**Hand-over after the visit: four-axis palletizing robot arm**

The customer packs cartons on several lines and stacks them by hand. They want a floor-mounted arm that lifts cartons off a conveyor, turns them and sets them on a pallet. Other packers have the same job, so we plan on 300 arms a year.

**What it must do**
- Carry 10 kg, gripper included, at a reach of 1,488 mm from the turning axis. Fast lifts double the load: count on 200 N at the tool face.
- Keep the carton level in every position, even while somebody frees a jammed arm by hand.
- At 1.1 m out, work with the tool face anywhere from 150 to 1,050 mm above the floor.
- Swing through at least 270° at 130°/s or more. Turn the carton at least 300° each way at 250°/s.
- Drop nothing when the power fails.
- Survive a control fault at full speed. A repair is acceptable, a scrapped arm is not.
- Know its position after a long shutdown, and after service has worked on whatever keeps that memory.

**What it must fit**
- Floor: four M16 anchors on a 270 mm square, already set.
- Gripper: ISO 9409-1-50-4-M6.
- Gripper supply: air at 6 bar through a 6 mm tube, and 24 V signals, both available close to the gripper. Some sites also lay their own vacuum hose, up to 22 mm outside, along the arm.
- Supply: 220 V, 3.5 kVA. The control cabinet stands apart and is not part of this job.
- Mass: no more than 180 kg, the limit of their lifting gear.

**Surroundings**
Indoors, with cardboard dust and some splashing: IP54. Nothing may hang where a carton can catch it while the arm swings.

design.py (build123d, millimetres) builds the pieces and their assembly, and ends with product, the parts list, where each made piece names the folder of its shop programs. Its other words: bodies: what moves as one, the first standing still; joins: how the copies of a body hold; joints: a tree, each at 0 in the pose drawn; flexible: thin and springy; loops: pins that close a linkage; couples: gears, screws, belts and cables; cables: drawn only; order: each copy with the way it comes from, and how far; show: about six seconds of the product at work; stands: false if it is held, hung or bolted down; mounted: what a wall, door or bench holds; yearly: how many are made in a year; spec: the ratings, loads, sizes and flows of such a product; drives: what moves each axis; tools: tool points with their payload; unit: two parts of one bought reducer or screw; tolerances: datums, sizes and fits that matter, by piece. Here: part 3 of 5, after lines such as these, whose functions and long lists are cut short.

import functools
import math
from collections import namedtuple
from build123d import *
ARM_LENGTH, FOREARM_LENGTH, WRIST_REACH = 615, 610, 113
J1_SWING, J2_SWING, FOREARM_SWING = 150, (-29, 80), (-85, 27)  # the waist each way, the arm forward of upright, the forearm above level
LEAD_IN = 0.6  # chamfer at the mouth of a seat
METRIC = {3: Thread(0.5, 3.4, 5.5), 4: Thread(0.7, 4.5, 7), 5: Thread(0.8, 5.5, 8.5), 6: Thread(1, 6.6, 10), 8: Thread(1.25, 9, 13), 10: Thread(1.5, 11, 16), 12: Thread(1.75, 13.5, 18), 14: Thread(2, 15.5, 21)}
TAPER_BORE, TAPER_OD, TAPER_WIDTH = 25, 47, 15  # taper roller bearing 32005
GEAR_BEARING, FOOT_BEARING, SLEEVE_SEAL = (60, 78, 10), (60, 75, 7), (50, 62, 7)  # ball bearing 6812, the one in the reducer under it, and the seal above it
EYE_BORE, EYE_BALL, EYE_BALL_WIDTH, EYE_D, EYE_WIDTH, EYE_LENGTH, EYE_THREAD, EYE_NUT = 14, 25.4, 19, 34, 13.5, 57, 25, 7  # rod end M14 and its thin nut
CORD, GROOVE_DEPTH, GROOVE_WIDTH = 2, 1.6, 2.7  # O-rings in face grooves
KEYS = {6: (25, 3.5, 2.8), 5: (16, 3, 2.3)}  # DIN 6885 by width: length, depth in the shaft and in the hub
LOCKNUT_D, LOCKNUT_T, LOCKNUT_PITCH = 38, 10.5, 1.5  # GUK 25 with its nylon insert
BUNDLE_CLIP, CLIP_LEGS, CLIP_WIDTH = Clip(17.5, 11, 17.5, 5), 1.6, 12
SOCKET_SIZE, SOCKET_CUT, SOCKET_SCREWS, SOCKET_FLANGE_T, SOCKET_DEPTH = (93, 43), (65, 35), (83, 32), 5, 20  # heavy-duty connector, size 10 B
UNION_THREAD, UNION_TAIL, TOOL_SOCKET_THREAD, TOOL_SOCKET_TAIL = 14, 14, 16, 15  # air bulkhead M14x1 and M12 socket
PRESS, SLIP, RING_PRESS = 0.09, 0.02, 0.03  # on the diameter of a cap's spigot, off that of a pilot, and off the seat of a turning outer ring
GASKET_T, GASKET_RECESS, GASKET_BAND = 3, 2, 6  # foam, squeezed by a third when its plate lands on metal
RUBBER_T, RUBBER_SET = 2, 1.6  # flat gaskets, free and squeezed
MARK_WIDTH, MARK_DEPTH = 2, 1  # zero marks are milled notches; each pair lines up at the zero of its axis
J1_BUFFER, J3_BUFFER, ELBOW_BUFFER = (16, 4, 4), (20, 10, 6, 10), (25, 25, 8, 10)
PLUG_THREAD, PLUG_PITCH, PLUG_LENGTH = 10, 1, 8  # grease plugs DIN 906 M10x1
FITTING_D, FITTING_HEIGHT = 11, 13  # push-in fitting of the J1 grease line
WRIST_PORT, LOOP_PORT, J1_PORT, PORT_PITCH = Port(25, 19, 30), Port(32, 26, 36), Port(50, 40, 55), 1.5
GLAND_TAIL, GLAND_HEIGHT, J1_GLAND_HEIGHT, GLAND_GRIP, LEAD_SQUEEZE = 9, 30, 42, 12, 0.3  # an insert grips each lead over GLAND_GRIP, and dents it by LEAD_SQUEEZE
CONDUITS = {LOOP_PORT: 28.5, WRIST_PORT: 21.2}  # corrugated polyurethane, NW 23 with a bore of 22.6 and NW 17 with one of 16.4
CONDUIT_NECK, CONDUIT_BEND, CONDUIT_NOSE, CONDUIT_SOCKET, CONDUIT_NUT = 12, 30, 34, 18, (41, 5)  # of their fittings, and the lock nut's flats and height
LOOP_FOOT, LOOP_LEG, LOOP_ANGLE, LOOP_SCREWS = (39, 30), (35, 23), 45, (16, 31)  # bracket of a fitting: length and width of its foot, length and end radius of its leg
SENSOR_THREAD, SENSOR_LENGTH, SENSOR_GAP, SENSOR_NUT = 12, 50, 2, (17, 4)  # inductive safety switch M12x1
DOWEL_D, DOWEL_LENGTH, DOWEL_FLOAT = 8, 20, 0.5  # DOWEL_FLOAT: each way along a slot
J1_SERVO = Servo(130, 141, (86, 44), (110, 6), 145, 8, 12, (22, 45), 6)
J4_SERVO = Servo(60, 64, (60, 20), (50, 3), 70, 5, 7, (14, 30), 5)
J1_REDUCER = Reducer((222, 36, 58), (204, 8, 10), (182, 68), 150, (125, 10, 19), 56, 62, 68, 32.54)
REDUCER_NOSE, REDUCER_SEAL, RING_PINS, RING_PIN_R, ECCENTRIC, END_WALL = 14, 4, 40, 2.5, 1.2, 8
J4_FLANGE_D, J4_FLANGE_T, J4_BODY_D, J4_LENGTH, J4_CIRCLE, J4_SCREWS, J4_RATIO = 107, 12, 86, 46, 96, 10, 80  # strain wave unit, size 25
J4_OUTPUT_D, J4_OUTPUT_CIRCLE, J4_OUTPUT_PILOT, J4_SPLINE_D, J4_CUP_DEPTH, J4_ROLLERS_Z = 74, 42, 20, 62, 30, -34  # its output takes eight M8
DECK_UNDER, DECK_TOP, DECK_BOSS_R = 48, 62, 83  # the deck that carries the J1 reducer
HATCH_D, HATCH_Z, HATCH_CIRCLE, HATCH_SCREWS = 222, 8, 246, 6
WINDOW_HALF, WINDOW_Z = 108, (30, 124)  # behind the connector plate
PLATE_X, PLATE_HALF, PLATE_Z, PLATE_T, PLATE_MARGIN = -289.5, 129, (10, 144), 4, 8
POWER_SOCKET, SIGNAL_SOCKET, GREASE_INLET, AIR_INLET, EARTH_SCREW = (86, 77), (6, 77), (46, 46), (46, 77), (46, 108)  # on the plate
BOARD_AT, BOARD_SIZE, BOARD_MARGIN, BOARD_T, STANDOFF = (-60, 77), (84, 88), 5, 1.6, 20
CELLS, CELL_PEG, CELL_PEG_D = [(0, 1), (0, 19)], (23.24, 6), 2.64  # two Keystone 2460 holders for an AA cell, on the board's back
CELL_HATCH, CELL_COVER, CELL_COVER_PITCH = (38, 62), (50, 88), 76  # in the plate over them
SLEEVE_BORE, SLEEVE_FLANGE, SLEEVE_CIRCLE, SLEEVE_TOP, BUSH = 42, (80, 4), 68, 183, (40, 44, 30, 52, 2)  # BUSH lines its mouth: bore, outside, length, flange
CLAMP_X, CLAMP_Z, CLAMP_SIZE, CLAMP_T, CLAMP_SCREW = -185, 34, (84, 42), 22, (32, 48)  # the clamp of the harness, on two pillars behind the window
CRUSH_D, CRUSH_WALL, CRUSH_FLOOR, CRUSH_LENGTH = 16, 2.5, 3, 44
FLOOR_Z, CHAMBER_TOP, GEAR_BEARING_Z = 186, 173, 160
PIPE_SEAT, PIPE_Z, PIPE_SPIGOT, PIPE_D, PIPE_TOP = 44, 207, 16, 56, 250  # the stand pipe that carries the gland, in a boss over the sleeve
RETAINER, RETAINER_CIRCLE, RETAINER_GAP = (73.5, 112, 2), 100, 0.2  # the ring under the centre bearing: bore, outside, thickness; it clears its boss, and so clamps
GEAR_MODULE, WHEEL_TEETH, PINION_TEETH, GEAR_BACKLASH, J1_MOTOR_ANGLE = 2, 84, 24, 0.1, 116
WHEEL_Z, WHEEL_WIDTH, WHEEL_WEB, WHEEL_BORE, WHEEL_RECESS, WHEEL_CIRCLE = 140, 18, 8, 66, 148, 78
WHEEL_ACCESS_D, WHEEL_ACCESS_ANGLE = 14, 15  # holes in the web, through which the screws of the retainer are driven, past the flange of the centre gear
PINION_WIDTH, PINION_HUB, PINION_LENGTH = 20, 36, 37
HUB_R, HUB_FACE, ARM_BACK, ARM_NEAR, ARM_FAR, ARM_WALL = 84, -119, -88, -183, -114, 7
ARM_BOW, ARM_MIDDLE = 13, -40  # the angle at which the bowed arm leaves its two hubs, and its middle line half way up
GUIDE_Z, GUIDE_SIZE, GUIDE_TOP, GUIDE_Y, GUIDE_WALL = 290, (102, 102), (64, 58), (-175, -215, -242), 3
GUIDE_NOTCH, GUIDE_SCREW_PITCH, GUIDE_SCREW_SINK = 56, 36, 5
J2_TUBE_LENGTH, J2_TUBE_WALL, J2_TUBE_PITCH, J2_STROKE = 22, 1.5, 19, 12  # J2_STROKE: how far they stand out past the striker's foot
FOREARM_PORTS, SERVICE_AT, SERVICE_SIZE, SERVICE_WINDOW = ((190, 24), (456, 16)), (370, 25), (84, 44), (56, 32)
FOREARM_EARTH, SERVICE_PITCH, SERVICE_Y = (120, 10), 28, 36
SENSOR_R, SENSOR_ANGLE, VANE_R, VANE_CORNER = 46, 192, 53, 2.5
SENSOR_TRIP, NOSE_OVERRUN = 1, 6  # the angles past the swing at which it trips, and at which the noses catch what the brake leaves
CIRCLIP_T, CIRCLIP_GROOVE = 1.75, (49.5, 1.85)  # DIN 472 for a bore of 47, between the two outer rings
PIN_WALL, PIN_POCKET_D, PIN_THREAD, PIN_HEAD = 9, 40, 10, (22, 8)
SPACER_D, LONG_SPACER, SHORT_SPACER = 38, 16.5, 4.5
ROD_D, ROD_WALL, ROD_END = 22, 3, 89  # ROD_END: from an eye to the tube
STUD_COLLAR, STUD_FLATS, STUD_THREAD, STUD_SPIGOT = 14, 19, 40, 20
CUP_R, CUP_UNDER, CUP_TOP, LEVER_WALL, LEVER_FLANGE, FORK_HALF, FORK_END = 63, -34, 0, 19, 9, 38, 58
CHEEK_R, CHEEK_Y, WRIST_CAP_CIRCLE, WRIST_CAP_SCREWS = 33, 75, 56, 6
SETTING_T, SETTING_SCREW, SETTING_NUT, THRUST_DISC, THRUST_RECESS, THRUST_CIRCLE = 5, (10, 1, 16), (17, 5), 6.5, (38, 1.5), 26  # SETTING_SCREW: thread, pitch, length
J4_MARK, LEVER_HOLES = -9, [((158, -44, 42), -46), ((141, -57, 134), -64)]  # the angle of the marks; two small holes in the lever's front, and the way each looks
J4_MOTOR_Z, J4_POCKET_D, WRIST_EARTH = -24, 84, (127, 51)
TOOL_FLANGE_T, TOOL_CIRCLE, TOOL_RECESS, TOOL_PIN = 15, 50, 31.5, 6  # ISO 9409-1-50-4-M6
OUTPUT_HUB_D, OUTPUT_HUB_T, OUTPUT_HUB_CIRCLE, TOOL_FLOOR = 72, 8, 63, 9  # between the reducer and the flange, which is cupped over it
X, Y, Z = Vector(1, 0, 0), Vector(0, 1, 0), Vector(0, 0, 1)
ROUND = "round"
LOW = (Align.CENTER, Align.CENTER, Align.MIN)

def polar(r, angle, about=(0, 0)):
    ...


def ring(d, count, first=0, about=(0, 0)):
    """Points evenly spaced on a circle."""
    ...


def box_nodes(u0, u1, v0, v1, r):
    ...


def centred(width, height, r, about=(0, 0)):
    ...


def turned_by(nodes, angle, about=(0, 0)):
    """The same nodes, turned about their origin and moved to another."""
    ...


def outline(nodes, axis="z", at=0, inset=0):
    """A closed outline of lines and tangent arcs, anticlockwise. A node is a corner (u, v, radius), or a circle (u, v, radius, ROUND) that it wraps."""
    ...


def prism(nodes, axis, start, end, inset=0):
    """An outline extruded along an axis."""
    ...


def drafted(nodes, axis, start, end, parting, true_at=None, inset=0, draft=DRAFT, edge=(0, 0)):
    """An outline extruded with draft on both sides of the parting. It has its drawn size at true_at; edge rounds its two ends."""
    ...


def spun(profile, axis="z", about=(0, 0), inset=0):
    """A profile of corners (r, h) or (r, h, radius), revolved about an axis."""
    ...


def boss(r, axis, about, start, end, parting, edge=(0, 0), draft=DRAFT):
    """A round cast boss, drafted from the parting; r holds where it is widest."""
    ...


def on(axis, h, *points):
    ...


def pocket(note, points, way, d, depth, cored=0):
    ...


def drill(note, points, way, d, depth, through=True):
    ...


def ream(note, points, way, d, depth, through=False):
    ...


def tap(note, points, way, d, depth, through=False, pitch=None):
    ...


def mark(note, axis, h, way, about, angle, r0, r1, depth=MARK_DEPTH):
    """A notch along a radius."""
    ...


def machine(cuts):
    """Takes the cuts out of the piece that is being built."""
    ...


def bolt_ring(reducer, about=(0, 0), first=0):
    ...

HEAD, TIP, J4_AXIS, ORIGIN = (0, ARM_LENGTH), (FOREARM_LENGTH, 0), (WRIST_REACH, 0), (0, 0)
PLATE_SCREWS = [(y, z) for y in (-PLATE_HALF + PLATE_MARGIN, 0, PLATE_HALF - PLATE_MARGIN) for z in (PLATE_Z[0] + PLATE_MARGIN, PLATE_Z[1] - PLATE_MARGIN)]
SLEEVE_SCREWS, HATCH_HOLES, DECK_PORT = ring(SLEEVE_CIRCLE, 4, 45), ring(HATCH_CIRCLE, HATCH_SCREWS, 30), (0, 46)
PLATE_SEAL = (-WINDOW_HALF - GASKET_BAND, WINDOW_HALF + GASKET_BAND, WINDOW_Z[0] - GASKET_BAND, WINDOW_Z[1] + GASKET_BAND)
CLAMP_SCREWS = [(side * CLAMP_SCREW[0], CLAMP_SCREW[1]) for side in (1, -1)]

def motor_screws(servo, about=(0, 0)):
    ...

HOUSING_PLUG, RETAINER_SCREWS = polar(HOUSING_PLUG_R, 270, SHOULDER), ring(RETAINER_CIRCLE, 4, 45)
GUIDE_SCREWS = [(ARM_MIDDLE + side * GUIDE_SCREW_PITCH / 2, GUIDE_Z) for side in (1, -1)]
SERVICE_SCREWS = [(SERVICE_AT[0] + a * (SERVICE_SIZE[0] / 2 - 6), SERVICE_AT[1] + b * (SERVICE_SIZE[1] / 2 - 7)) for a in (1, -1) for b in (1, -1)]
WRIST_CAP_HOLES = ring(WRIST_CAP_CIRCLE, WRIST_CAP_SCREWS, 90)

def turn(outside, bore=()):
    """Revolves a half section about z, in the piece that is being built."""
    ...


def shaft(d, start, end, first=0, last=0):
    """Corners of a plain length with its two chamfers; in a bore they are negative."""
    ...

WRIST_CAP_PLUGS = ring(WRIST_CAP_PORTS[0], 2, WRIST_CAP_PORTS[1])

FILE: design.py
# A rod pin: its head bears on z = 0, and its nut draws ball and spacer against the wall
PIN_GRIP, PIN_WASHER_T, PIN_NUT_T = EYE_BALL_WIDTH + LONG_SPACER + PIN_WALL, 2, 11.4
PIN_RELIEF = (PIN_THREAD - 2.2, PIN_GRIP - 1.5, PIN_GRIP + 1.5)
PIN_SHANK = shaft(EYE_BORE - SLIP, 0, PIN_RELIEF[1], 0, 0.5) + shaft(*PIN_RELIEF) + shaft(PIN_THREAD, PIN_RELIEF[2], PIN_GRIP + PIN_WASHER_T + PIN_NUT_T + 1, 0, 1)
PIN_CROWN = [(PIN_HEAD[0] / 2 - 0.5, -PIN_HEAD[1]), (PIN_HEAD[0] / 2 + 2.1, 1.5 - PIN_HEAD[1]), (PIN_HEAD[0] / 2 + 2.1, 0)]


def make_rod_pin():
    with BuildPart() as pin:
        turn(PIN_CROWN)
        with BuildSketch():
            RegularPolygon(PIN_HEAD[0] / 2, 6, major_radius=False)
        extrude(amount=-PIN_HEAD[1], mode=Mode.INTERSECT)
        turn(PIN_SHANK)
    return pin.part


# An end stud: its spigot lies in the tube, below z = 0
STUD_RELIEF = (EYE_BORE - 3, STUD_COLLAR, STUD_COLLAR + 4)
END_STUD = (shaft(ROD_D - 2 * ROD_WALL - 0.3, -STUD_SPIGOT, 0, 1) + shaft(ROD_D, 0, STUD_COLLAR, 1, 1) + shaft(*STUD_RELIEF)
            + shaft(EYE_BORE, STUD_RELIEF[2], STUD_COLLAR + STUD_THREAD, 0, 1.3))
STUD_FLAT_LENGTH = 10


def make_end_stud():
    """The same shape takes a right-hand or a left-hand thread."""
    with BuildPart() as stud:
        turn(END_STUD)
        with Locations(*[(0, side * (STUD_FLATS + ROD_D) / 2, STUD_COLLAR - STUD_FLAT_LENGTH) for side in (1, -1)]):
            Box(ROD_D, ROD_D, STUD_FLAT_LENGTH, align=LOW, mode=Mode.SUBTRACT)
    return stud.part


def make_right_hand_stud():
    return make_end_stud()


def make_left_hand_stud():
    return make_end_stud()


def rod_tube(centres):
    with BuildPart() as tube:
        with BuildSketch():
            Circle(ROD_D / 2)
            Circle(ROD_D / 2 - ROD_WALL, mode=Mode.SUBTRACT)
        extrude(amount=centres - 2 * ROD_END)
    return tube.part


def make_rear_rod_tube():
    return rod_tube(ARM_LENGTH)


def make_upper_rod_tube():
    return rod_tube(FOREARM_LENGTH)


# The cable sleeve: its flange bears under the deck on z = 0 and presses an O-ring.
SLEEVE_LENGTH, BUSH_END = SLEEVE_TOP - DECK_UNDER, BUSH[2] - SLEEVE_FLANGE[1]
CABLE_SLEEVE = (shaft(SLEEVE_FLANGE[0], -SLEEVE_FLANGE[1], 0, 0.4, 0.4) + shaft(SLEEVE_SEAL[0] - 2 * SLIP, 0, SLEEVE_LENGTH, 0, 1),
                shaft(BUSH[1], -SLEEVE_FLANGE[1], BUSH_END, -LEAD_IN) + shaft(SLEEVE_BORE, BUSH_END, SLEEVE_LENGTH, 0, -1))
SLEEVE_CUTS = [drill("screws", on("z", -SLEEVE_FLANGE[1], *SLEEVE_SCREWS), Z, METRIC[5].clearance, SLEEVE_FLANGE[1] + 0.5)]


def make_cable_sleeve():
    with BuildPart() as sleeve:
        turn(*CABLE_SLEEVE)
        machine(SLEEVE_CUTS)
    return sleeve.part


# The stand pipe lengthens the way on which the harness twists. Its shoulder bears on z = 0, and its mouth is tapped for the gland.
PIPE_LENGTH, PIPE_THREAD, PIPE_RUN_OUT = PIPE_TOP - PIPE_Z, GLAND_TAIL + 2, 3
STAND_PIPE = (shaft(PIPE_SEAT + PRESS, -PIPE_SPIGOT, 0, LEAD_IN) + shaft(PIPE_D, 0, PIPE_LENGTH, 0.4, 0.4),
              shaft(J1_PORT.core, -PIPE_SPIGOT, PIPE_LENGTH - PIPE_THREAD - PIPE_RUN_OUT, -0.6) + shaft(J1_PORT.thread - PORT_PITCH, PIPE_LENGTH - PIPE_THREAD - PIPE_RUN_OUT, PIPE_LENGTH - PIPE_THREAD)
              + shaft(J1_PORT.thread, PIPE_LENGTH - PIPE_THREAD, PIPE_LENGTH))


def make_stand_pipe():
    with BuildPart() as pipe:
        turn(*STAND_PIPE)
    return pipe.part


def crush_section(length, screw, wall):
    """A crush tube stands on its floor.."""
    return shaft(CRUSH_D, 0, length, 0.4, 0.4), shaft(METRIC[screw].clearance, 0, CRUSH_FLOOR) + shaft(CRUSH_D - 2 * wall, CRUSH_FLOOR, length, 0, -0.4)


CRUSH_TUBE, SHOULDER_TUBE = crush_section(CRUSH_LENGTH, 6, CRUSH_WALL), crush_section(J2_TUBE_LENGTH, 4, J2_TUBE_WALL)


def make_crush_tube():
    with BuildPart() as tube:
        turn(*CRUSH_TUBE)
    return tube.part


def make_shoulder_crush_tube():
    with BuildPart() as tube:
        turn(*SHOULDER_TUBE)
    return tube.part


# The output hub takes the eight M8 of the J4 reducer, which would cut into the flange's recess and holes. Its pilot enters the reducer.
J4_OUTPUT_SCREWS, TOOL_SCREWS, TOOL_SCREW_SINK = ring(J4_OUTPUT_CIRCLE, 8), ring(OUTPUT_HUB_CIRCLE, 8, 22.5), 5.2
OUTPUT_HUB = shaft(OUTPUT_HUB_D - SLIP, 0, OUTPUT_HUB_T, LEAD_IN, 0.4) + shaft(J4_OUTPUT_PILOT - SLIP, OUTPUT_HUB_T, OUTPUT_HUB_T + 3, 0, LEAD_IN)
OUTPUT_HUB_CUTS = [pocket("seats of the screws", on("z", 0, *J4_OUTPUT_SCREWS), Z, 14, TOOL_SCREW_SINK),
                   drill("screws", on("z", TOOL_SCREW_SINK, *J4_OUTPUT_SCREWS), Z, METRIC[8].clearance, OUTPUT_HUB_T - TOOL_SCREW_SINK + 0.5),
                   tap("screws of the flange", on("z", 0, *TOOL_SCREWS), Z, 5, OUTPUT_HUB_T + 0.5, True)]


def make_output_hub():
    with BuildPart() as hub:
        turn(OUTPUT_HUB)
        machine(OUTPUT_HUB_CUTS)
    return hub.part


# The tool flange: the tool's face is z = 0
TOOL_FLANGE = shaft(J4_BODY_D, 0, TOOL_FLANGE_T, 0.6, 0.6), shaft(TOOL_RECESS, 0, TOOL_FLOOR, -LEAD_IN) + shaft(OUTPUT_HUB_D, TOOL_FLOOR, TOOL_FLANGE_T, 0, -LEAD_IN)
TOOL_CUTS = [pocket("seats of the screws", on("z", 0, *TOOL_SCREWS), Z, 9.5, TOOL_SCREW_SINK),
             drill("screws", on("z", TOOL_SCREW_SINK, *TOOL_SCREWS), Z, METRIC[5].clearance, TOOL_FLOOR - TOOL_SCREW_SINK + 0.5),
             tap("screws of the tool", on("z", 0, *ring(TOOL_CIRCLE, 4, 45)), Z, 6, TOOL_FLOOR + 0.5, True),
             ream("pin of the tool", on("z", 0, (TOOL_CIRCLE / 2, 0)), Z, TOOL_PIN, TOOL_FLOOR + 0.5, True),
             mark("zero of J4", "z", 0, Z, ORIGIN, J4_MARK, J4_BODY_D / 2 - 3, J4_BODY_D / 2 + 2, 1.5 * MARK_DEPTH)]


def make_tool_flange():
    with BuildPart() as flange:
        turn(*TOOL_FLANGE)
        machine(TOOL_CUTS)
    return flange.part


# ---------------------------------------------------------------- first stage of J1
# Both gears are hobbed last, in steel that is already hardened and tempered, so that nothing warps them; their flanks bear 480 MPa at the motor's peak
def gear_outline(teeth):
    """Involute teeth of 20 degrees, the first on +x."""
    pitch_r, pressure = GEAR_MODULE * teeth / 2, math.radians(20)
    base, root, tip = pitch_r * math.cos(pressure), pitch_r - 1.25 * GEAR_MODULE, pitch_r + GEAR_MODULE
    involute = lambda a: math.tan(a) - a
    half = lambda r: math.degrees((math.pi * GEAR_MODULE / 2 - GEAR_BACKLASH) / (2 * pitch_r) + involute(pressure) - involute(math.acos(min(base / r, 1))))
    foot = root + 0.3 * GEAR_MODULE
    edges = []
    for k in range(teeth):
        middle, step = 360 * k / teeth, 360 / teeth
        rising, falling = ([polar(r, middle + side * half(r)) for r in radii] for side, radii in ((-1, (foot, pitch_r, tip)), (1, (tip, pitch_r, foot))))
        edges += [Edge.make_three_point_arc(*rising), Edge.make_line(rising[-1], falling[0]), Edge.make_three_point_arc(*falling),
                  Edge.make_three_point_arc(falling[-1], polar(root, middle + step / 2), polar(foot, middle + step - half(foot)))]
    return Face(Wire(edges))


WHEEL_SCREWS = ring(WHEEL_CIRCLE, 6)
WHEEL_BLANK = (shaft(GEAR_MODULE * (WHEEL_TEETH + 2), 0, WHEEL_WIDTH), shaft(WHEEL_BORE, 0, WHEEL_WEB, -LEAD_IN) + shaft(WHEEL_RECESS, WHEEL_WEB, WHEEL_WIDTH, 2))
WHEEL_CUTS = [drill("screws", on("z", WHEEL_WEB, *WHEEL_SCREWS), -Z, METRIC[5].clearance, WHEEL_WEB + 0.5),
              drill("driver's way to the retainer screws", on("z", WHEEL_WEB, *ring(RETAINER_CIRCLE, len(RETAINER_SCREWS), WHEEL_ACCESS_ANGLE)), -Z, WHEEL_ACCESS_D, WHEEL_WEB + 0.5)]
PINION_BLANK = (shaft(GEAR_MODULE * (PINION_TEETH + 2), 0, PINION_WIDTH) + shaft(PINION_HUB, PINION_WIDTH, PINION_LENGTH, 0, 0.6),
                shaft(J1_SERVO.shaft[0], 0, PINION_LENGTH, 0, -LEAD_IN))


def keyway(servo, start, end):
    """The keyway of a hub on this motor's shaft, toward +x."""
    return prism(box_nodes(0, servo.shaft[0] / 2 + KEYS[servo.key][2], -servo.key / 2, servo.key / 2, 0), "z", start, end)


def make_j1_wheel():
    with BuildPart() as wheel:
        turn(*WHEEL_BLANK)
        extrude(gear_outline(WHEEL_TEETH), WHEEL_WIDTH, dir=Z, mode=Mode.INTERSECT)
        machine(WHEEL_CUTS)
    return wheel.part


def make_j1_pinion():
    with BuildPart() as pinion:
        turn(*PINION_BLANK)
        extrude(gear_outline(PINION_TEETH), PINION_LENGTH, dir=Z, mode=Mode.INTERSECT)
        add(keyway(J1_SERVO, 0, PINION_LENGTH), mode=Mode.SUBTRACT)
    return pinion.part


# ---------------------------------------------------------------- plates, each lying on z = 0.
def grid(width, height, about=(0, 0)):
    return [(about[0] + a * width / 2, about[1] + b * height / 2) for a in (-1, 1) for b in (-1, 1)]


# The connector plate is drawn as seen from inside the box: its x and y are the product's y and z
PLATE_OUTLINE = box_nodes(-PLATE_HALF, PLATE_HALF, *PLATE_Z, 4)
SOCKET_HOLES = [p for at in (POWER_SOCKET, SIGNAL_SOCKET) for p in grid(*SOCKET_SCREWS[::-1], at)]
HATCH_AT = turned_by([(0, (CELLS[0][1] + CELLS[1][1]) / 2)], 90, BOARD_AT)[0]
CELL_COVER_HOLES = ring(CELL_COVER_PITCH, 2, 90)
BOARD_HOLES = grid(*(size - 2 * BOARD_MARGIN for size in BOARD_SIZE))
STANDOFF_HOLES = turned_by(BOARD_HOLES, 90, BOARD_AT)

CONNECTOR_PLATE_CUTS = [tap("screws of the connectors and of the cell cover", on("z", PLATE_T, *SOCKET_HOLES, *turned_by(CELL_COVER_HOLES, 0, HATCH_AT)), -Z, 4, PLATE_T, True),
                        tap("earth screw", on("z", PLATE_T, EARTH_SCREW), -Z, 5, PLATE_T, True),
                        drill("screws of the standoffs", on("z", PLATE_T, *STANDOFF_HOLES), -Z, METRIC[3].clearance, PLATE_T),
                        tap("inlets of air and grease", on("z", PLATE_T, AIR_INLET, GREASE_INLET), -Z, UNION_THREAD, PLATE_T, True, 1)]
SERVICE_AIR, SERVICE_SOCKET = (-SERVICE_PITCH / 2, 0), (SERVICE_PITCH / 2, 0)
SERVICE_HOLES = [(x - SERVICE_AT[0], z - SERVICE_AT[1]) for x, z in SERVICE_SCREWS]
SERVICE_PLATE_CUTS = [tap("air outlet", on("z", PLATE_T, SERVICE_AIR), -Z, UNION_THREAD, PLATE_T, True, 1)]
COVER_T, GASKET_PLAY = 2, 0.3


def make_connector_plate():
    with BuildPart() as plate:
        add(prism(PLATE_OUTLINE, "z", 0, PLATE_T))
        for at in (POWER_SOCKET, SIGNAL_SOCKET):
            add(prism(centred(*SOCKET_CUT[::-1], 2, at), "z", 0, PLATE_T), mode=Mode.SUBTRACT)
        add(prism(centred(*CELL_HATCH, 3, HATCH_AT), "z", 0, PLATE_T), mode=Mode.SUBTRACT)
        with Locations(*PLATE_SCREWS):
            Hole(METRIC[5].clearance / 2)
        machine(CONNECTOR_PLATE_CUTS)
    return plate.part


def make_plate_gasket():
    with BuildPart() as gasket:
        add(prism(box_nodes(*PLATE_SEAL, 10), "z", 0, GASKET_T, GASKET_PLAY))
        add(prism(box_nodes(-WINDOW_HALF, WINDOW_HALF, *WINDOW_Z, 10), "z", 0, GASKET_T), mode=Mode.SUBTRACT)
    return gasket.part


def make_cover_gasket():
    with BuildPart() as gasket:
        Cylinder(HATCH_D / 2 + GASKET_BAND - GASKET_PLAY, GASKET_T, align=LOW)
        Hole(HATCH_D / 2)
    return gasket.part


def flat_cover(size, thickness, holes, window=None):
    """A rectangle with holes for M4; with a window, it is a gasket."""
    with BuildPart() as cover:
        add(prism(centred(*size, 4), "z", 0, thickness))
        with Locations(*holes):
            Hole(METRIC[4].clearance / 2)
        if window:
            add(prism(centred(*window, 3), "z", 0, thickness), mode=Mode.SUBTRACT)
    return cover.part


def make_cell_cover():
    return flat_cover(CELL_COVER, COVER_T, CELL_COVER_HOLES)


def make_cell_gasket():
    return flat_cover(CELL_COVER, RUBBER_T, CELL_COVER_HOLES, CELL_HATCH)


def make_service_gasket():
    return flat_cover(SERVICE_SIZE, RUBBER_T, SERVICE_HOLES, SERVICE_WINDOW)


def make_service_plate():
    with BuildPart() as plate:
        add(flat_cover(SERVICE_SIZE, PLATE_T, SERVICE_HOLES))
        with Locations(SERVICE_SOCKET):
            Hole(TOOL_SOCKET_THREAD / 2 + 0.15)
        machine(SERVICE_PLATE_CUTS)
    return plate.part


def make_bottom_cover():
    with BuildPart() as cover:
        Cylinder(HATCH_CIRCLE / 2 + 7, COVER_T, align=LOW)
        with Locations(*HATCH_HOLES):
            Hole(METRIC[4].clearance / 2)
    return cover.part


def make_bearing_retainer():
    bore, outside, thickness = RETAINER
    with BuildPart() as retainer:
        Cylinder(outside / 2, thickness, align=LOW)
        Hole(bore / 2)
        with Locations(*RETAINER_SCREWS):
            Hole(METRIC[4].clearance / 2)
    return retainer.part


# The setting plate is drawn as seen from the far side. The limit switch faces its vane all through the forearm's swing
VANE = [-SENSOR_ANGLE - swing - side * SENSOR_TRIP for swing, side in zip(FOREARM_SWING[::-1], (1, -1))]
SETTING_CUTS = [drill("screws", on("z", SETTING_T, *WRIST_CAP_HOLES), -Z, METRIC[4].clearance, SETTING_T),
                tap("grease holes", on("z", SETTING_T, *WRIST_CAP_PLUGS), -Z, 3, SETTING_T, True),
                tap("setting screw", on("z", SETTING_T, ORIGIN), -Z, SETTING_SCREW[0], SETTING_T, True, SETTING_SCREW[1])]


def make_setting_plate():
    with BuildPart() as plate:
        with BuildSketch() as sketch:
            with BuildLine():
                edge = CenterArc(ORIGIN, VANE_R, VANE[0], VANE[1] - VANE[0])
                Polyline(edge @ 1, ORIGIN, edge @ 0)
            make_face()
            Circle(CHEEK_R)
            fillet([v for v in sketch.vertices() if v.center().length > VANE_R - 1], VANE_CORNER)
        extrude(amount=SETTING_T)
        machine(SETTING_CUTS)
    return plate.part


# The bracket of a loop stands on its foot, which points along +x; its leg leans back from the heel, and is bent to a radius of one thickness
LOOP_TANGENT = PLATE_T * math.tan(math.radians(LOOP_ANGLE / 2))
LOOP_LEG_PLACE = Pos(0, 0, PLATE_T) * Rot(0, LOOP_ANGLE, 0)


def loop_foot():
    length, width = LOOP_FOOT
    with BuildPart() as foot:
        add(prism([(LOOP_TANGENT, -width / 2, 0), (length, -width / 2, 5), (length, width / 2, 5), (LOOP_TANGENT, width / 2, 0)], "z", 0, PLATE_T))
        with Locations(*[(u, 0) for u in LOOP_SCREWS]):
            Hole(METRIC[5].clearance / 2)
    return foot.part


def loop_leg():
    """Its upper face is z = 0."""
    length, r = LOOP_LEG
    with BuildPart() as leg:
        add(prism([(-LOOP_TANGENT, -LOOP_FOOT[1] / 2, 0), (-LOOP_TANGENT, LOOP_FOOT[1] / 2, 0), (-length, 0, r, ROUND)], "z", -PLATE_T, 0))
        with Locations((-length, 0)):
            Hole(LOOP_PORT.thread / 2 + 0.25)
    return leg.part


def make_loop_bracket():
    with BuildPart() as bracket:
        add(loop_foot())
        revolve(bracket.faces().sort_by(Axis.X)[0], Axis((LOOP_TANGENT, 0, 2 * PLATE_T), Y), LOOP_ANGLE)
        add(LOOP_LEG_PLACE * loop_leg())
    return bracket.part


def make_encoder_board():
    with BuildPart() as board:
        add(prism(centred(*BOARD_SIZE, 3), "z", 0, BOARD_T))
        with Locations(*BOARD_HOLES):
            Hole(1.6)
        with Locations(*[peg for at in CELLS for angle in (0, 180) for peg in turned_by([CELL_PEG], angle, at)]):
            Hole(CELL_PEG_D / 2)
    return board.part


# ---------------------------------------------------------------- cable guide on the lower arm; it bears on z = 0, with y along the arm
GUIDE_SKIRT, GUIDE_SHOULDER, GUIDE_HEIGHT = (ARM_NEAR - y for y in GUIDE_Y)
GUIDE_POSTS = [(x - ARM_MIDDLE, 0) for x, _ in GUIDE_SCREWS]


def guide_hood(wall=0, bottom=GUIDE_SKIRT):
    """The outer shape, with 1 degree of draft on its sides and 3 on its ends; with wall, the room inside it."""
    skirt = [size + 2 * math.tan(math.radians(draft)) * (GUIDE_SHOULDER - bottom) for size, draft in zip(GUIDE_SIZE, (1, 3))]
    levels = ((skirt, 10, bottom), (GUIDE_SIZE, 10, GUIDE_SHOULDER - wall / 2), (GUIDE_TOP, 12, GUIDE_HEIGHT - wall))
    hood = Solid.make_loft([outline(centred(*size, r), "z", h, wall) for size, r, h in levels], ruled=True)
    return hood.fillet(1 if wall else 1 + GUIDE_WALL, hood.faces().sort_by(Axis.Z)[-1].edges())


def guide_screw_seats():
    return [boss(3.2, "z", at, GUIDE_HEIGHT - GUIDE_SCREW_SINK, GUIDE_HEIGHT + 1, GUIDE_HEIGHT + 1) for at in GUIDE_POSTS]


def make_cable_guide():
    half, crown = GUIDE_NOTCH / 2, GUIDE_HEIGHT - 2 * GUIDE_WALL
    with BuildPart() as guide:
        add(guide_hood())
        add(guide_hood(GUIDE_WALL, GUIDE_SKIRT - 1), mode=Mode.SUBTRACT)
        add(drafted(centred(GUIDE_SIZE[0] - 2 * GUIDE_WALL + 2, 2 * GUIDE_SIZE[1], 0), "z", GUIDE_SKIRT - 1, 0, GUIDE_SKIRT - 1, 0), mode=Mode.SUBTRACT)
        add(prism([(-half - 2, -30, 0), (half + 2, -30, 0), (half, crown, 20), (-half, crown, 20)], "y", -GUIDE_SIZE[1], GUIDE_SIZE[1]), mode=Mode.SUBTRACT)
        for at in GUIDE_POSTS:
            add(boss(5, "z", at, 0, GUIDE_HEIGHT - 1, GUIDE_HEIGHT, draft=0.6))
            add(boss(2.6, "z", at, 0, GUIDE_HEIGHT - GUIDE_SCREW_SINK - GUIDE_WALL, 0, draft=0.6), mode=Mode.SUBTRACT)
        add(guide_screw_seats(), mode=Mode.SUBTRACT)
        with Locations(*on("z", GUIDE_HEIGHT, *GUIDE_POSTS)):
            Hole(METRIC[3].clearance / 2)
    return guide.part


# ---------------------------------------------------------------- bought: fasteners, seals and bearings
def hexagon(flats, start, height, mode=Mode.ADD):
    add(prism([(*p, 0) for p in ring(flats / math.cos(math.pi / 6), 6)], "z", start, start + height), mode=mode)


@functools.cache
def cap_screw(d, length, low=False):
    """ISO 4762, or DIN 7984 with its low head."""
    head, socket = (0.625 * d, 0.625 * d) if low else (d, {3: 2.5, 4: 3, 5: 4, 6: 5, 8: 6, 10: 8}[d])
    with BuildPart() as screw:
        turn(shaft(d, -length, 0, min(0.12 * d, 0.6)) + shaft(METRIC[d].head, 0, head, 0, 0.09 * head))
        hexagon(socket, (0.25 if low else 0.45) * head, d, Mode.SUBTRACT)
    return screw.part


def headless_screw(d, length, socket):
    """A set screw or a taper plug."""
    with BuildPart() as screw:
        turn(shaft(d, -length, 0, min(0.12 * d, 0.6)))
        hexagon(socket, -0.4 * d, d, Mode.SUBTRACT)
    return screw.part


def nut(d, flats, height):
    corner = min(0.07 * flats, 0.3 * height)
    with BuildPart() as part:
        turn(shaft(1.16 * flats, 0, height, corner, corner), shaft(d, 0, height))
        hexagon(flats, 0, height, Mode.INTERSECT)
    return part.part


def pin_nut():
    """ISO 7040, with its nylon insert."""
    with BuildPart() as part:
        add(nut(PIN_THREAD, 16, PIN_NUT_T - 3))
        turn([(7.5, PIN_NUT_T - 3), (7.5, PIN_NUT_T - 1.1), (6.4, PIN_NUT_T)], shaft(PIN_THREAD, PIN_NUT_T - 3, PIN_NUT_T))
    return part.part


def washer(bore, d, t):
    with BuildPart() as part:
        turn(shaft(d, 0, t), shaft(bore, 0, t))
    return part.part


def dowel():
    with BuildPart() as pin:
        turn(shaft(DOWEL_D, 0, DOWEL_LENGTH, 0.8, 0.8))
    return pin.part


def locknut():
    """The slotted body, and the collar that holds the insert."""
    body = 0.65 * LOCKNUT_T
    with BuildPart() as part:
        turn(shaft(LOCKNUT_D, 0, body, 2.5, 0.4) + shaft(LOCKNUT_D - 5, body, LOCKNUT_T, 0, 1), shaft(TAPER_BORE, 0, LOCKNUT_T))
        with PolarLocations(LOCKNUT_D / 2, 4):
            Box(4, 5, body, align=LOW, mode=Mode.SUBTRACT)
    return part.part


def circlip():
    with BuildPart() as clip:
        with BuildSketch():
            Circle(CIRCLIP_GROOVE[0] / 2)
            with Locations((0.8, 0)):
                Circle(CIRCLIP_GROOVE[0] / 2 - 3.6, mode=Mode.SUBTRACT)
            with Locations((CIRCLIP_GROOVE[0] / 2, 0)):
                Rectangle(12, 11, mode=Mode.SUBTRACT)
        extrude(amount=CIRCLIP_T)
    return clip.part


def parallel_key(width):
    with BuildPart() as key:
        with BuildSketch():
            SlotOverall(KEYS[width][0], width)
        extrude(amount=width)
    return key.part


def o_ring(bore):
    with BuildPart() as part:
        Torus((bore + CORD) / 2, CORD / 2)
    return part.part


def o_ring_groove(bore, face, way):
    """Cuts a groove into a face that looks along way (+1 or -1)."""
    add(Pos(0, 0, min(face, face - way * GROOVE_DEPTH)) * washer(bore, bore + 2 * GROOVE_WIDTH, GROOVE_DEPTH), mode=Mode.SUBTRACT)


def shaft_seal(d, outside, width):
    """The air side lies on z = 0."""
    r, room = d / 2, (outside - d) / 2
    section = [(0.25, 0), (0.93, 0), (1, 0.1), (1, 0.9), (0.93, 1), (0.72, 1), (0.72, 0.28), (0.36, 0.28), (0.42, 0.9), (0.25, 0.95), (0, 0.72), (0.23, 0.28)]
    with BuildPart() as seal:
        add(spun([(r + a * room, b * width) for a, b in section]))
    return seal.part


def taper_outer_ring():
    """32005: the ring's back lies on z = 0."""
    with BuildPart() as part:
        turn(shaft(TAPER_OD, 0, 11.5, 0.6), [(18.75, 0), (22.05, 11.5)])
    return part.part


def taper_inner_ring():
    """With its rollers; its back lies at z = TAPER_WIDTH."""
    with BuildPart() as part:
        turn([(14.9, 0), (14.9, 1.9), (14.4, 1.9), (16.6, 12.2), (18.3, 12.2), (18.3, TAPER_WIDTH)], shaft(TAPER_BORE, 0, TAPER_WIDTH, 0, -0.6))
        with PolarLocations(18, 19):
            with Locations(Location((0, 0, 7.05), (0, 14, 0))):
                Cone(2.42, 2.77, 9.8)
    return part.part


def ball_race(inner, outer, width, balls):
    """An outer ring with its balls, which run on the diameter inner."""
    ball = min(0.42 * width, (outer - inner) / 5.5)
    with BuildPart() as part:
        turn(shaft(outer, 0, width, 0.4, 0.4), shaft(inner + 2.4 * ball, 0, width))
        with Locations((0, 0, width / 2)):
            with PolarLocations(inner / 2 + ball + 0.04, balls):
                Sphere(ball)
    return part.part


def centre_bearing():
    """The outer ring with its groove, and the inner ring with the balls."""
    bore, outside, width = GEAR_BEARING
    pitch, ball = (bore + outside) / 4, width / 4
    with BuildPart() as outer:
        turn(shaft(outside, 0, width, 0.4, 0.4), shaft(bore + outside - WHEEL_BORE, 0, width))
        with Locations((0, 0, width / 2)):
            Torus(pitch, ball + 0.03, mode=Mode.SUBTRACT)
    with BuildPart() as inner:
        turn(shaft(WHEEL_BORE, 0, width), shaft(bore, 0, width))
        with Locations((0, 0, width / 2)):
            with PolarLocations(pitch, 24):
                Sphere(ball)
    return outer.part, inner.part


def rod_end_body():
    """The bore runs along y, the shank along +z."""
    with BuildPart() as body:
        add(spun([(0, -EYE_WIDTH / 2), (EYE_D / 2, -EYE_WIDTH / 2, 2), (EYE_D / 2, EYE_WIDTH / 2, 2), (0, EYE_WIDTH / 2)], "y"))
        turn([(6, 14), *shaft(20, 20, EYE_LENGTH)])
        hexagon(22, EYE_LENGTH - 8, 8)
        with Locations((0, 0, EYE_LENGTH)):
            Hole(EYE_BORE / 2, EYE_THREAD)
        Sphere(EYE_BALL / 2 + 0.03, mode=Mode.SUBTRACT)
    return body.part


def rod_end_ball():
    with BuildPart() as ball:
        Sphere(EYE_BALL / 2, rotation=(90, 0, 0))
        Box(EYE_D, EYE_BALL_WIDTH, EYE_D, mode=Mode.INTERSECT)
        Cylinder(EYE_BORE / 2, EYE_D, rotation=(90, 0, 0), mode=Mode.SUBTRACT)
    return ball.part


def j1_buffer():
    d, height, foot = J1_BUFFER
    with BuildPart() as part:
        turn(shaft(CRUSH_D - 2 * CRUSH_WALL + 0.3, -foot, 0, 0.6) + shaft(d, 0, height, 0, 1))
    return part.part


def stud_buffer(d, height, stud, length):
    with BuildPart() as part:
        turn(shaft(stud, -length, 0, 0.5) + shaft(d, 0, height, 0, 1))
    return part.part


def limit_switch():
    """Its face is z = 0; the lead leaves at the other end."""
    with BuildPart() as switch:
        turn(shaft(SENSOR_THREAD, -SENSOR_LENGTH, 0, 0.6, 0.6))
    return switch.part


# ---------------------------------------------------------------- bought: harness fittings
# All leads are robot cable with a polyurethane jacket, for a twist of 360 degrees a metre each way; those of the motors and encoders are screened
LEADS = {"J1 power": 9, "J2 power": 9, "J3 power": 7, "J4 power": 6, **{f"J{k} encoder": 5 for k in (1, 2, 3, 4)}, "air": 6, "tool": 5, "limit": 5, "earth": 4}  # diameters
# Bundles, with the place of each lead. One passes J1; of it, four leads end on the turntable, and the rest climb the arm and leave on the way.
# They fill 46 % of the conduits at shoulder and elbow, and 29 % at the wrist
ARM_BUNDLE = {"earth": ORIGIN, **{name: polar(7, angle) for name, angle in (("J3 power", 0), ("J4 power", 58), ("air", -58), ("J4 encoder", 109), ("tool", -109), ("J3 encoder", 156), ("limit", -156))}}
ARM_SIDE = -4.5
J1_BUNDLE = {"J1 power": (10, 5), "J2 power": (10, -5), "J1 encoder": (-4, 12.5), "J2 encoder": (-4, -12.5), **{name: (u + ARM_SIDE, v) for name, (u, v) in ARM_BUNDLE.items()}}
TABLE_BUNDLE = {"J1 power": (4.5, 0), "J2 power": (-4.5, 0), "J1 encoder": (0, 6), "J2 encoder": (0, -6)}
FOREARM_BUNDLE = {name: at for name, at in ARM_BUNDLE.items() if "J3" not in name}
WRIST_BUNDLE = {"J4 power": (3, 0), "J4 encoder": (-3, -2), "earth": (-1.5, 3.5)}


def lead_holes(bundle, start, end, hand=1):
    """A hole for each lead of a bundle; hand is -1 where the leads run against z."""
    return [Pos(u, hand * v, start) * Solid.make_cylinder((LEADS[name] - LEAD_SQUEEZE) / 2, end - start) for name, (u, v) in bundle.items()]


def port_gland(size, height, bundle, hand=1):
    """Its hexagon bears on z = 0. The cap nut squeezes an insert with a hole for each lead; the three are drawn as one."""
    with BuildPart() as gland:
        turn(shaft(size.thread, -GLAND_TAIL, 0, 1) + shaft(size.thread, 0, height - 8) + shaft(size.flats - 1, height - 8, height, 0, 4))
        hexagon(size.flats, 0, 6)
        hexagon(size.flats, 10, height - 18)
        add(spun([(0, -GLAND_TAIL), *shaft(size.core, -GLAND_TAIL, height - GLAND_GRIP, -1), (0, height - GLAND_GRIP)]), mode=Mode.SUBTRACT)
        add(lead_holes(bundle, 0, height, hand), mode=Mode.SUBTRACT)
    return gland.part


def nose_place(bend):
    """Where the nose of a conduit fitting begins, after its neck and its bend toward +x."""
    return Pos(CONDUIT_BEND, 0, CONDUIT_NECK) * Rot(0, bend, 0) * Pos(-CONDUIT_BEND, 0, 0)


def conduit_fitting(size, bundle, bend=0, clock=0, hand=1):
    """Its hexagon bears on z = 0, and the rest swivels on it. The nose holds an insert that grips each lead, and the socket in which the conduit locks; all are drawn as one."""
    floor = CONDUIT_NOSE - CONDUIT_SOCKET
    with BuildPart() as nose:
        turn(shaft(size.flats - 1, 0, CONDUIT_NOSE, 1, 1),
             shaft(size.core, 0, floor - GLAND_GRIP) + [(0, floor - GLAND_GRIP), (0, floor)] + shaft(CONDUITS[size], floor, CONDUIT_NOSE, 0, -1))
        add(lead_holes(bundle, 0, floor, hand), mode=Mode.SUBTRACT)
    with BuildPart() as fitting:
        hexagon(size.flats, 0, 6)
        Hole(size.core / 2)
        turn(shaft(size.thread, -GLAND_TAIL, CONDUIT_NECK, 1), shaft(size.core, -GLAND_TAIL, CONDUIT_NECK, -1))
        if bend:
            revolve(fitting.faces().sort_by(Axis.Z)[-1], Axis((CONDUIT_BEND, 0, CONDUIT_NECK), Y), bend)
        add(nose_place(bend) * Rot(0, 0, clock) * nose.part)
    return fitting.part


def harness_clamp():
    """A split frame whose two screws squeeze a rubber insert on the leads, which run along z; all are drawn as one."""
    width, height = CLAMP_SIZE
    with BuildPart() as clamp:
        add(prism(centred(height, width, 4), "z", -CLAMP_T, 0))
        for side in (1, -1):
            add(boss(4.25, "x", (side * (CLAMP_SCREW[0] - 8), -CLAMP_T / 2), -height / 2 - 5, -height / 2, -height / 2, (0.5, 0), 0))
        add(lead_holes(J1_BUNDLE, -CLAMP_T, 0), mode=Mode.SUBTRACT)
        with Locations(*[(CLAMP_Z - z, y) for y, z in CLAMP_SCREWS]):
            Hole(METRIC[5].clearance / 2)
    return clamp.part


def flanged_bush():
    bore, outside, length, flange, lip = BUSH
    with BuildPart() as bush:
        turn(shaft(flange, -lip, 0) + shaft(outside, 0, length - lip, 0, 0.6), shaft(bore, -lip, length - lip, -1.5))
    return bush.part


def p_clip(size):
    """Band and lining: the bundle runs along y, the screw stands at +x."""
    with BuildPart() as clip:
        with Locations(Location((0, 0, size.axis), (90, 0, 0))):
            Cylinder(size.axis, CLIP_WIDTH)
        with Locations((size.tab / 2 + 3, 0)):
            Box(size.tab + 6, CLIP_WIDTH, CLIP_LEGS, align=LOW)
        with Locations(Location((0, 0, size.axis), (90, 0, 0))):
            Cylinder(size.d / 2, CLIP_WIDTH, mode=Mode.SUBTRACT)
        with Locations((size.tab, 0, CLIP_LEGS)):
            Hole(size.screw / 2 + 0.15, CLIP_LEGS)
    return clip.part


def heavy_duty_socket():
    """Bulkhead housing with its insert and locking lever; the flange bears on z = 0."""
    length, width = SOCKET_CUT
    with BuildPart() as socket:
        add(prism(centred(*SOCKET_SIZE, 4), "z", 0, SOCKET_FLANGE_T))
        add(prism(centred(length + 4, width + 6, 4), "z", 0, 27))
        add(prism(centred(length - 2, width, 2), "z", 12, 27), mode=Mode.SUBTRACT)
        add(prism(centred(length - 6, width - 4, 2), "z", -SOCKET_DEPTH, 22))
        add(prism(centred(length - 20, 3, 1, (0, width / 2 + 4)), "z", 12, 25))
        with Locations((0, 0, 22)):
            with GridLocations(9, 7, 6, 4):
                Hole(1.5, 9)
        with Locations(*grid(*SOCKET_SCREWS)):
            Hole(METRIC[4].clearance / 2)
    return socket.part


def air_union():
    with BuildPart() as union:
        turn(shaft(UNION_THREAD, -UNION_TAIL, 0, 0.6) + shaft(12, 0, 14, 0, 0.6))
        hexagon(17, 0, 5)
        add(spun([(0, -UNION_TAIL), (3.1, -UNION_TAIL), (3.1, -2), (2.2, -2), (2.2, 2), (3.1, 2), (3.1, 14), (0, 14)]), mode=Mode.SUBTRACT)
    return union.part


def grease_nipple():
    """A bulkhead body with a nipple DIN 71412 outside and a push-in socket inside. The ball that shuts its tip is one with the body."""
    with BuildPart() as nipple:
        turn(shaft(UNION_THREAD, -UNION_TAIL, 0, 0.6) + [(4, 0), (4, 7), (2.4, 9), (3.25, 11), (3.25, 12), (2.2, 14)], shaft(6.2, -UNION_TAIL, -2) + shaft(2, -2, 11.5) + [(0, 11.5), (0, 14)])
        hexagon(17, 0, 5)
        add(Solid.make_cylinder(1, 5), mode=Mode.SUBTRACT)
    return nipple.part


def grease_fitting():
    """Round body; its hexagon socket lies behind the tube's end."""
    with BuildPart() as fitting:
        turn(shaft(PLUG_THREAD, -PLUG_LENGTH, 0, 0.6) + shaft(FITTING_D, 0, FITTING_HEIGHT, 0, 0.6), shaft(3, -PLUG_LENGTH, 0) + shaft(6.2, 0, FITTING_HEIGHT))
        hexagon(4, -PLUG_LENGTH, PLUG_LENGTH, Mode.SUBTRACT)
    return fitting.part


def tool_socket():
    with BuildPart() as socket:
        turn(shaft(TOOL_SOCKET_THREAD, -TOOL_SOCKET_TAIL, 0, 0.6) + shaft(20, 0, 4, 0, 0.4))
        add(Pos(0, 0, -5) * washer(8.4, 12, 9), mode=Mode.SUBTRACT)
        with Locations(*on("z", 4, ORIGIN, *ring(5.5, 7))):
            Hole(0.5, 8)
    return socket.part


# ---------------------------------------------------------------- bought: servo motors. The flange's face is z = 0, and the body lies above it
def servo_inside(servo):
    """Radii of the stator and of the journals, the inner faces of the two end shields, and the width of the bearings in them.."""
    return round(0.42 * servo.frame), servo.shaft[0] / 2 + 1.5, servo.flange + 4, round(0.68 * servo.length), round(0.45 * servo.shaft[0])


def servo_plugs(servo):
    """Diameter of the power plug and of the encoder plug, and where their cables leave, along +y."""
    big, small = round(0.1 * servo.frame + 10), round(0.05 * servo.frame + 11)
    return [(big, Vector(-(servo.frame + big) / 2 + 2, big, servo.length - big + 4)), (small, Vector(-(servo.cap[0] + small) / 2 + 2, small, servo.length + servo.cap[1] / 2 - 1))]


def shaft_shoulder(servo):
    return -servo.pilot[1] - 3


def key_place(servo):
    return Location(Plane((servo.shaft[0] / 2 - KEYS[servo.key][1], 0, (shaft_shoulder(servo) - servo.shaft[1]) / 2), x_dir=Z, z_dir=X))


def servo_frame(servo):
    bore, journal, front, rear, width = servo_inside(servo)
    half, top, seat_r = servo.frame / 2, servo.length + servo.cap[1], journal + width
    notch, r = round(servo.circle / math.sqrt(8) - METRIC[servo.screw].head / 2 - 1), round(servo.frame / 40, 1)
    body = [n for k in range(4) for n in turned_by([(half, notch, r), (notch, notch, 1.5 * r), (notch, half, r)], 90 * k)]
    with BuildPart() as frame:
        add(prism(centred(servo.frame, servo.frame, 3 * r), "z", 0, servo.flange))
        add(prism(body, "z", servo.flange, servo.length))
        fillet(frame.faces().sort_by(Axis.Z)[-1].edges(), 0.8 * r)
        turn(shaft(servo.pilot[0] - SLIP, -servo.pilot[1], 0, 0.5))
        if servo.cap[0] == servo.frame:  # a cap as square as the body, with a seam between them
            add(prism(body, "z", servo.length, top))
            fillet(frame.faces().sort_by(Axis.Z)[-1].edges(), 0.8 * r)
        else:  # a round cap on a thin foot, and the heads of the four tie screws
            turn(shaft(servo.cap[0] + 0.1 * servo.frame, servo.length, servo.length + 2.5) + shaft(servo.cap[0], servo.length + 2.5, top, 0, 1))
            for at in ring(2 * math.hypot(half - 3 * r, notch - 3 * r), 4, math.degrees(math.atan2(half - 3 * r, notch - 3 * r))):
                add(boss(1.3 * r, "z", at, servo.length, servo.length + r, servo.length, (0, 0.4 * r), 0))
        for d, at in servo_plugs(servo):
            add(spun([(0, -d / 2), (d / 2, -d / 2, 2), (d / 2, d - 6), (d / 2 - 2, d - 6), (d / 2 - 2, d), (0, d)], "y", (at.X, at.Z)))
            add(prism(centred(0.8 * d, 0.8 * d, 1, (0, at.Z)), "x", at.X, at.X + d))
        steps = [(journal + 0.1, -servo.pilot[1], front - width), (seat_r, front - width, front), (bore, front, rear), (seat_r, rear, rear + width), (bore, rear + width, servo.length - 3),
                 (6, servo.length - 3, servo.length), (min(servo.cap[0] / 2 - 3, notch * math.sqrt(2) - 0.5), servo.length, top - 2)]
        add(spun([(0, -servo.pilot[1]), *[p for radius, start, end in steps for p in shaft(2 * radius, start, end)], (0, top - 2)]), mode=Mode.SUBTRACT)
        o_ring_groove(servo.pilot[0], 0, -1)
        with Locations(*on("z", servo.flange, *motor_screws(servo))):
            Hole(METRIC[servo.screw].clearance / 2, servo.flange)
    return frame.part


def servo_stack(servo):
    """Radius of the magnets, and the two ends of the lamination stack."""
    bore, _, front, rear, width = servo_inside(servo)
    return round(0.56 * bore), front + width - 1, rear - width + 1


def servo_stator(servo):
    bore, _, front, rear, _ = servo_inside(servo)
    magnets, start, end = servo_stack(servo)
    with BuildPart() as stator:
        turn(shaft(2 * bore, start, end), shaft(2 * magnets + 1, start, end))
        with Locations((0, 0, (start + end) / 2)):
            with PolarLocations((bore + magnets) / 2, 12):
                Box(0.6 * (bore - magnets), 0.42 * magnets + 2, rear - front - 2)
    return stator.part


def servo_rotor(servo):
    bore, journal, front, rear, width = servo_inside(servo)
    magnets, start, end = servo_stack(servo)
    d, length = servo.shaft
    disc = rear + width + 1
    with BuildPart() as rotor:
        turn(shaft(d - SLIP / 2, -length, shaft_shoulder(servo), 0.6) + shaft(2 * journal - 0.06, shaft_shoulder(servo), start) + shaft(2 * magnets, start, end)
             + shaft(2 * journal - 0.06, end, disc) + shaft(1.5 * bore, disc, disc + 2) + shaft(9, disc + 2, servo.length + 8))
        add(key_place(servo) * parallel_key(servo.key), mode=Mode.SUBTRACT)
        add(Pos(0, 0, -length) * Solid.make_cylinder(servo.key / 2, 14), mode=Mode.SUBTRACT)
    return rotor.part


def servo_bearing(servo):
    _, journal, _, _, width = servo_inside(servo)
    with BuildPart() as bearing:
        turn(shaft(2 * (journal + width), 0, width, 0.4, 0.4), shaft(2 * journal, 0, width, -0.4, -0.4))
    return bearing.part


def servo_bearing_places(servo):
    _, _, front, rear, width = servo_inside(servo)
    return [Pos(0, 0, front - width), Pos(0, 0, rear)]

def servo_brake(servo):
    """Armature and coil, behind the rotor's disc."""
    bore, _, _, rear, width = servo_inside(servo)
    start = rear + width + 3.2
    with BuildPart() as brake:
        turn(shaft(2 * bore - 4, start, start + 2) + shaft(2 * bore - 10, start + 2, start + 2.5) + shaft(2 * bore, start + 2.5, servo.length - 3), shaft(14, start, servo.length - 3))
    return brake.part


def servo_encoder(servo):
    d, start, end = min(servo.cap[0] - 10, 56), servo.length, servo.length + servo.cap[1] - 4
    with BuildPart() as encoder:
        turn(shaft(d, start, start + 4) + shaft(d - 8, start + 4, end, 0, 1), shaft(9.4, start, start + 9) + [(0, start + 9), (0, end)])
    return encoder.part


# ---------------------------------------------------------------- bought: cycloidal reducers. The output face is z = 0. Their gears are drawn clear of each other
def reducer_inside(reducer):
    """Radii of the carrier's races and of the circle of its cranks, the two ends of the room of the discs, and the width of the main bearings."""
    race, width = min(reducer.carrier, reducer.pilot[0] - 26) / 2, round(0.06 * reducer.carrier)
    return race, (race + reducer.bore / 2) / 2, REDUCER_NOSE + REDUCER_SEAL + width, reducer.length - 12 - width, width


def disc_levels(reducer):
    """Each disc's offset, underside and top."""
    *_, start, end, _ = reducer_inside(reducer)
    middle = (start + end) / 2
    return [(ECCENTRIC, start + 0.2, middle - 0.6), (-ECCENTRIC, middle + 0.6, end - 0.2)]


def reducer_case(reducer):
    *_, start, end, _ = reducer_inside(reducer)
    (d, low, high), (pilot, top) = reducer.flange, reducer.pilot
    nose = shaft(pilot, REDUCER_NOSE, low) if low > REDUCER_NOSE else []
    with BuildPart() as case:
        turn(nose + shaft(d, low, high, 0.5, 0.5) + shaft(pilot - SLIP, high, top, 0, LEAD_IN), shaft(pilot - 10, REDUCER_NOSE, start) + shaft(pilot - 16, start, end) + shaft(pilot - 10, end, top))
        with Locations(*on("z", start + 0.2, *ring(pilot - 16, RING_PINS, 4.5))):
            Cylinder(RING_PIN_R, end - start - 0.4, align=LOW)
        o_ring_groove(pilot, high, 1)
        with Locations(*bolt_ring(reducer)):
            Hole(METRIC[reducer.screws[2]].clearance / 2)
    return case.part


def reducer_carrier(reducer, screws, pin, seals, ports=(), bearing=None):
    race, cranks, start, end, width = reducer_inside(reducer)
    with BuildPart() as carrier:
        turn(shaft(reducer.carrier - SLIP, 0, REDUCER_NOSE - 0.5, LEAD_IN) + shaft(2 * race - SLIP, REDUCER_NOSE - 0.5, start), shaft(reducer.bore, 0, start))
        turn(shaft(2 * race - SLIP, end, end + width), shaft(reducer.bore, end, end + width))
        with Locations(*on("z", start, *ring(2.16 * cranks, 3, 60))):
            Cylinder(0.28 * cranks, end - start, align=LOW)
        with Locations(*on("z", start - 4, *ring(2 * cranks, 3))):
            Cylinder(0.2 * cranks, reducer.length, align=LOW, mode=Mode.SUBTRACT)
        for seal in seals:
            o_ring_groove(seal, 0, -1)
        with Locations(pin):
            Cylinder(DOWEL_D / 2, DOWEL_LENGTH / 2, align=LOW, mode=Mode.SUBTRACT)
        with Locations(*screws):
            Cylinder(reducer.output[1] / 2, reducer.output[2], align=LOW, mode=Mode.SUBTRACT)
        for at in ports:
            add(Pos(at) * Solid.make_cylinder(3, start), mode=Mode.SUBTRACT)
        if bearing:  # of the centre gear
            floor = end + width - bearing[2]
            add(spun([(0, end), *shaft(bearing[0] + 4, end, floor), *shaft(bearing[1], floor, end + width), (0, end + width)]), mode=Mode.SUBTRACT)
    return carrier.part


def reducer_disc(reducer):
    _, cranks, *_ = reducer_inside(reducer)
    _, start, end = disc_levels(reducer)[0]
    mean, lobes = reducer.pilot[0] / 2 - 8 - RING_PIN_R - 2 * ECCENTRIC - 0.2, RING_PINS - 1
    flanks = [Edge.make_three_point_arc(*(polar(mean + rise * ECCENTRIC * (-1) ** k, (k + share) * 180 / lobes) for share, rise in ((0, 0), (0.5, 1), (1, 0)))) for k in range(2 * lobes)]
    with BuildPart() as disc:
        extrude(Face(Wire(flanks)), end - start, dir=Z)
        Hole(reducer.bore / 2 + 2)
        with PolarLocations(cranks, 3):
            Hole(0.3 * cranks)
        with PolarLocations(1.08 * cranks, 3, 60):
            Hole(0.28 * cranks + 2 * ECCENTRIC)
    return disc.part


def reducer_crank(reducer):
    """With two eccentrics and the planet gear."""
    _, cranks, start, _, _ = reducer_inside(reducer)
    with BuildPart() as crank:
        turn(shaft(0.4 * cranks, start - 4, reducer.length - 11) + shaft(2 * cranks - reducer.gear - 0.4, reducer.length - 11, reducer.length - 1, 0.5, 0.5))
        for offset, low, high in disc_levels(reducer):
            with Locations((offset, 0, low)):
                Cylinder(0.3 * cranks, high - low, align=LOW)
    return crank.part


def reducer_bearing(reducer):
    race, *_, width = reducer_inside(reducer)
    return ball_race(2 * race, reducer.pilot[0] - 10, width, 24)


def reducer_seal(reducer):
    return shaft_seal(2 * reducer_inside(reducer)[0], reducer.pilot[0] - 10, REDUCER_SEAL)


def disc_places(reducer):
    return [Pos(offset, 0, low) for offset, low, _ in disc_levels(reducer)]


def crank_places(reducer):
    return [Pos(at) for at in ring(2 * reducer_inside(reducer)[1], 3)]


def bearing_places(reducer):
    *_, start, end, width = reducer_inside(reducer)
    return [Pos(0, 0, start - width), Pos(0, 0, end)]


def shaft_socket(servo, end, mouth):
    """Cuts the keyed bore for a motor's shaft, which ends at this level, its lead-in, and the way of the screw that draws it home."""
    head, half = METRIC[servo.key].head + 1, servo.key / 2
    add(spun([(0, end - 40), *shaft(head, end - 40, end - END_WALL), *shaft(METRIC[servo.key].clearance, end - END_WALL, end), *shaft(servo.shaft[0], end, mouth, 0, -1), (0, mouth)]), mode=Mode.SUBTRACT)
    add(keyway(servo, end, mouth), mode=Mode.SUBTRACT)
    add(prism([(-half, mouth - 1, 0), (half, mouth - 1, 0), (half + 0.6, mouth, 0), (-half - 0.6, mouth, 0)], "x", 0, servo.shaft[0] / 2 + KEYS[servo.key][2]), mode=Mode.SUBTRACT)


def input_gear(reducer, servo, motor_level):
    top = motor_level + shaft_shoulder(servo) - 0.5
    with BuildPart() as gear:
        turn(shaft(reducer.gear, reducer.length - 15, reducer.length, 0.6) + shaft(servo.shaft[0] + 12, reducer.length, top, 0.6, 0.6))
        shaft_socket(servo, motor_level - servo.shaft[1], top)
    return gear.part


def centre_gear():
    """The hollow input of the J1 reducer, with the flange for the wheel and the journals of its two bearings."""
    foot, seat_z, shoulder = J1_REDUCER.length - 20, WHEEL_Z - DECK_TOP, GEAR_BEARING_Z - DECK_TOP
    top = shoulder + GEAR_BEARING[2]
    with BuildPart() as gear:
        turn(shaft(FOOT_BEARING[0], foot, foot + 8.5, LEAD_IN) + shaft(J1_REDUCER.gear, foot + 8.5, seat_z - 8) + shaft(WHEEL_CIRCLE + 12, seat_z - 8, seat_z)
             + shaft(WHEEL_BORE - SLIP, seat_z, shoulder, 0, 0.5) + shaft(GEAR_BEARING[0] + SLIP, shoulder, top, 0, LEAD_IN), shaft(SLEEVE_SEAL[0] + 2, foot, top))
        with Locations(*WHEEL_SCREWS):
            Hole(2.5)
    return gear.part


# ---------------------------------------------------------------- bought: strain wave reducer of J4, which hangs under z = 0. Its teeth are left off
J4_ROLLERS = [(J4_OUTPUT_D / 2 + a, J4_ROLLERS_Z + b) for a, b in ((-2.5, 0), (0, -2.5), (2.5, 0), (0, 2.5))]
J4_SHAFT_END, J4_OUTPUT_RING = J4_MOTOR_Z - CUP_UNDER - J4_SERVO.shaft[1], 26


def circular_spline():
    with BuildPart() as spline:
        turn(shaft(J4_FLANGE_D, -J4_FLANGE_T, 0, 0.6, 0.6) + shaft(J4_SERVO.pilot[0] - SLIP, 0, 5, 0, LEAD_IN), shaft(J4_SPLINE_D + 0.4, -J4_FLANGE_T, -2) + shaft(28, -2, 5))
        o_ring_groove(J4_SERVO.pilot[0], 0, 1)
        with Locations(*ring(J4_CIRCLE, J4_SCREWS)):
            Hole(METRIC[5].clearance / 2)
    return spline.part


def j4_outer_ring():
    bottom = 5 - J4_LENGTH
    with BuildPart() as part:
        turn(shaft(J4_BODY_D, bottom, -J4_FLANGE_T, 0.6), shaft(J4_OUTPUT_D + 0.4, bottom, 1 - J4_CUP_DEPTH) + shaft(J4_SPLINE_D + 5, 1 - J4_CUP_DEPTH, -J4_FLANGE_T))
        add(spun(J4_ROLLERS), mode=Mode.SUBTRACT)
        with Locations(*on("z", bottom - 3, *ring((J4_BODY_D + J4_OUTPUT_D) / 2, 16))):
            Cylinder(2.3, 3, align=LOW)
    return part.part


def j4_rollers():
    with BuildPart() as rollers:
        add(spun(J4_ROLLERS))
    return rollers.part


def flexspline():
    """The cup, on the inner ring of the crossed roller bearing."""
    with BuildPart() as cup:
        turn(shaft(J4_OUTPUT_D, -J4_LENGTH, -J4_CUP_DEPTH, 0.5) + shaft(J4_SPLINE_D, -J4_CUP_DEPTH, -3), shaft(J4_OUTPUT_PILOT, -J4_LENGTH, 1 - J4_CUP_DEPTH) + shaft(J4_SPLINE_D - 1.4, 1 - J4_CUP_DEPTH, -3))
        add(spun([(r - 0.05, h) for r, h in J4_ROLLERS]), mode=Mode.SUBTRACT)
        o_ring_groove(J4_OUTPUT_RING, -J4_LENGTH, -1)
        with Locations(*on("z", -J4_LENGTH, *J4_OUTPUT_SCREWS)):
            Cylinder(4, 12, align=LOW, mode=Mode.SUBTRACT)
    return cup.part
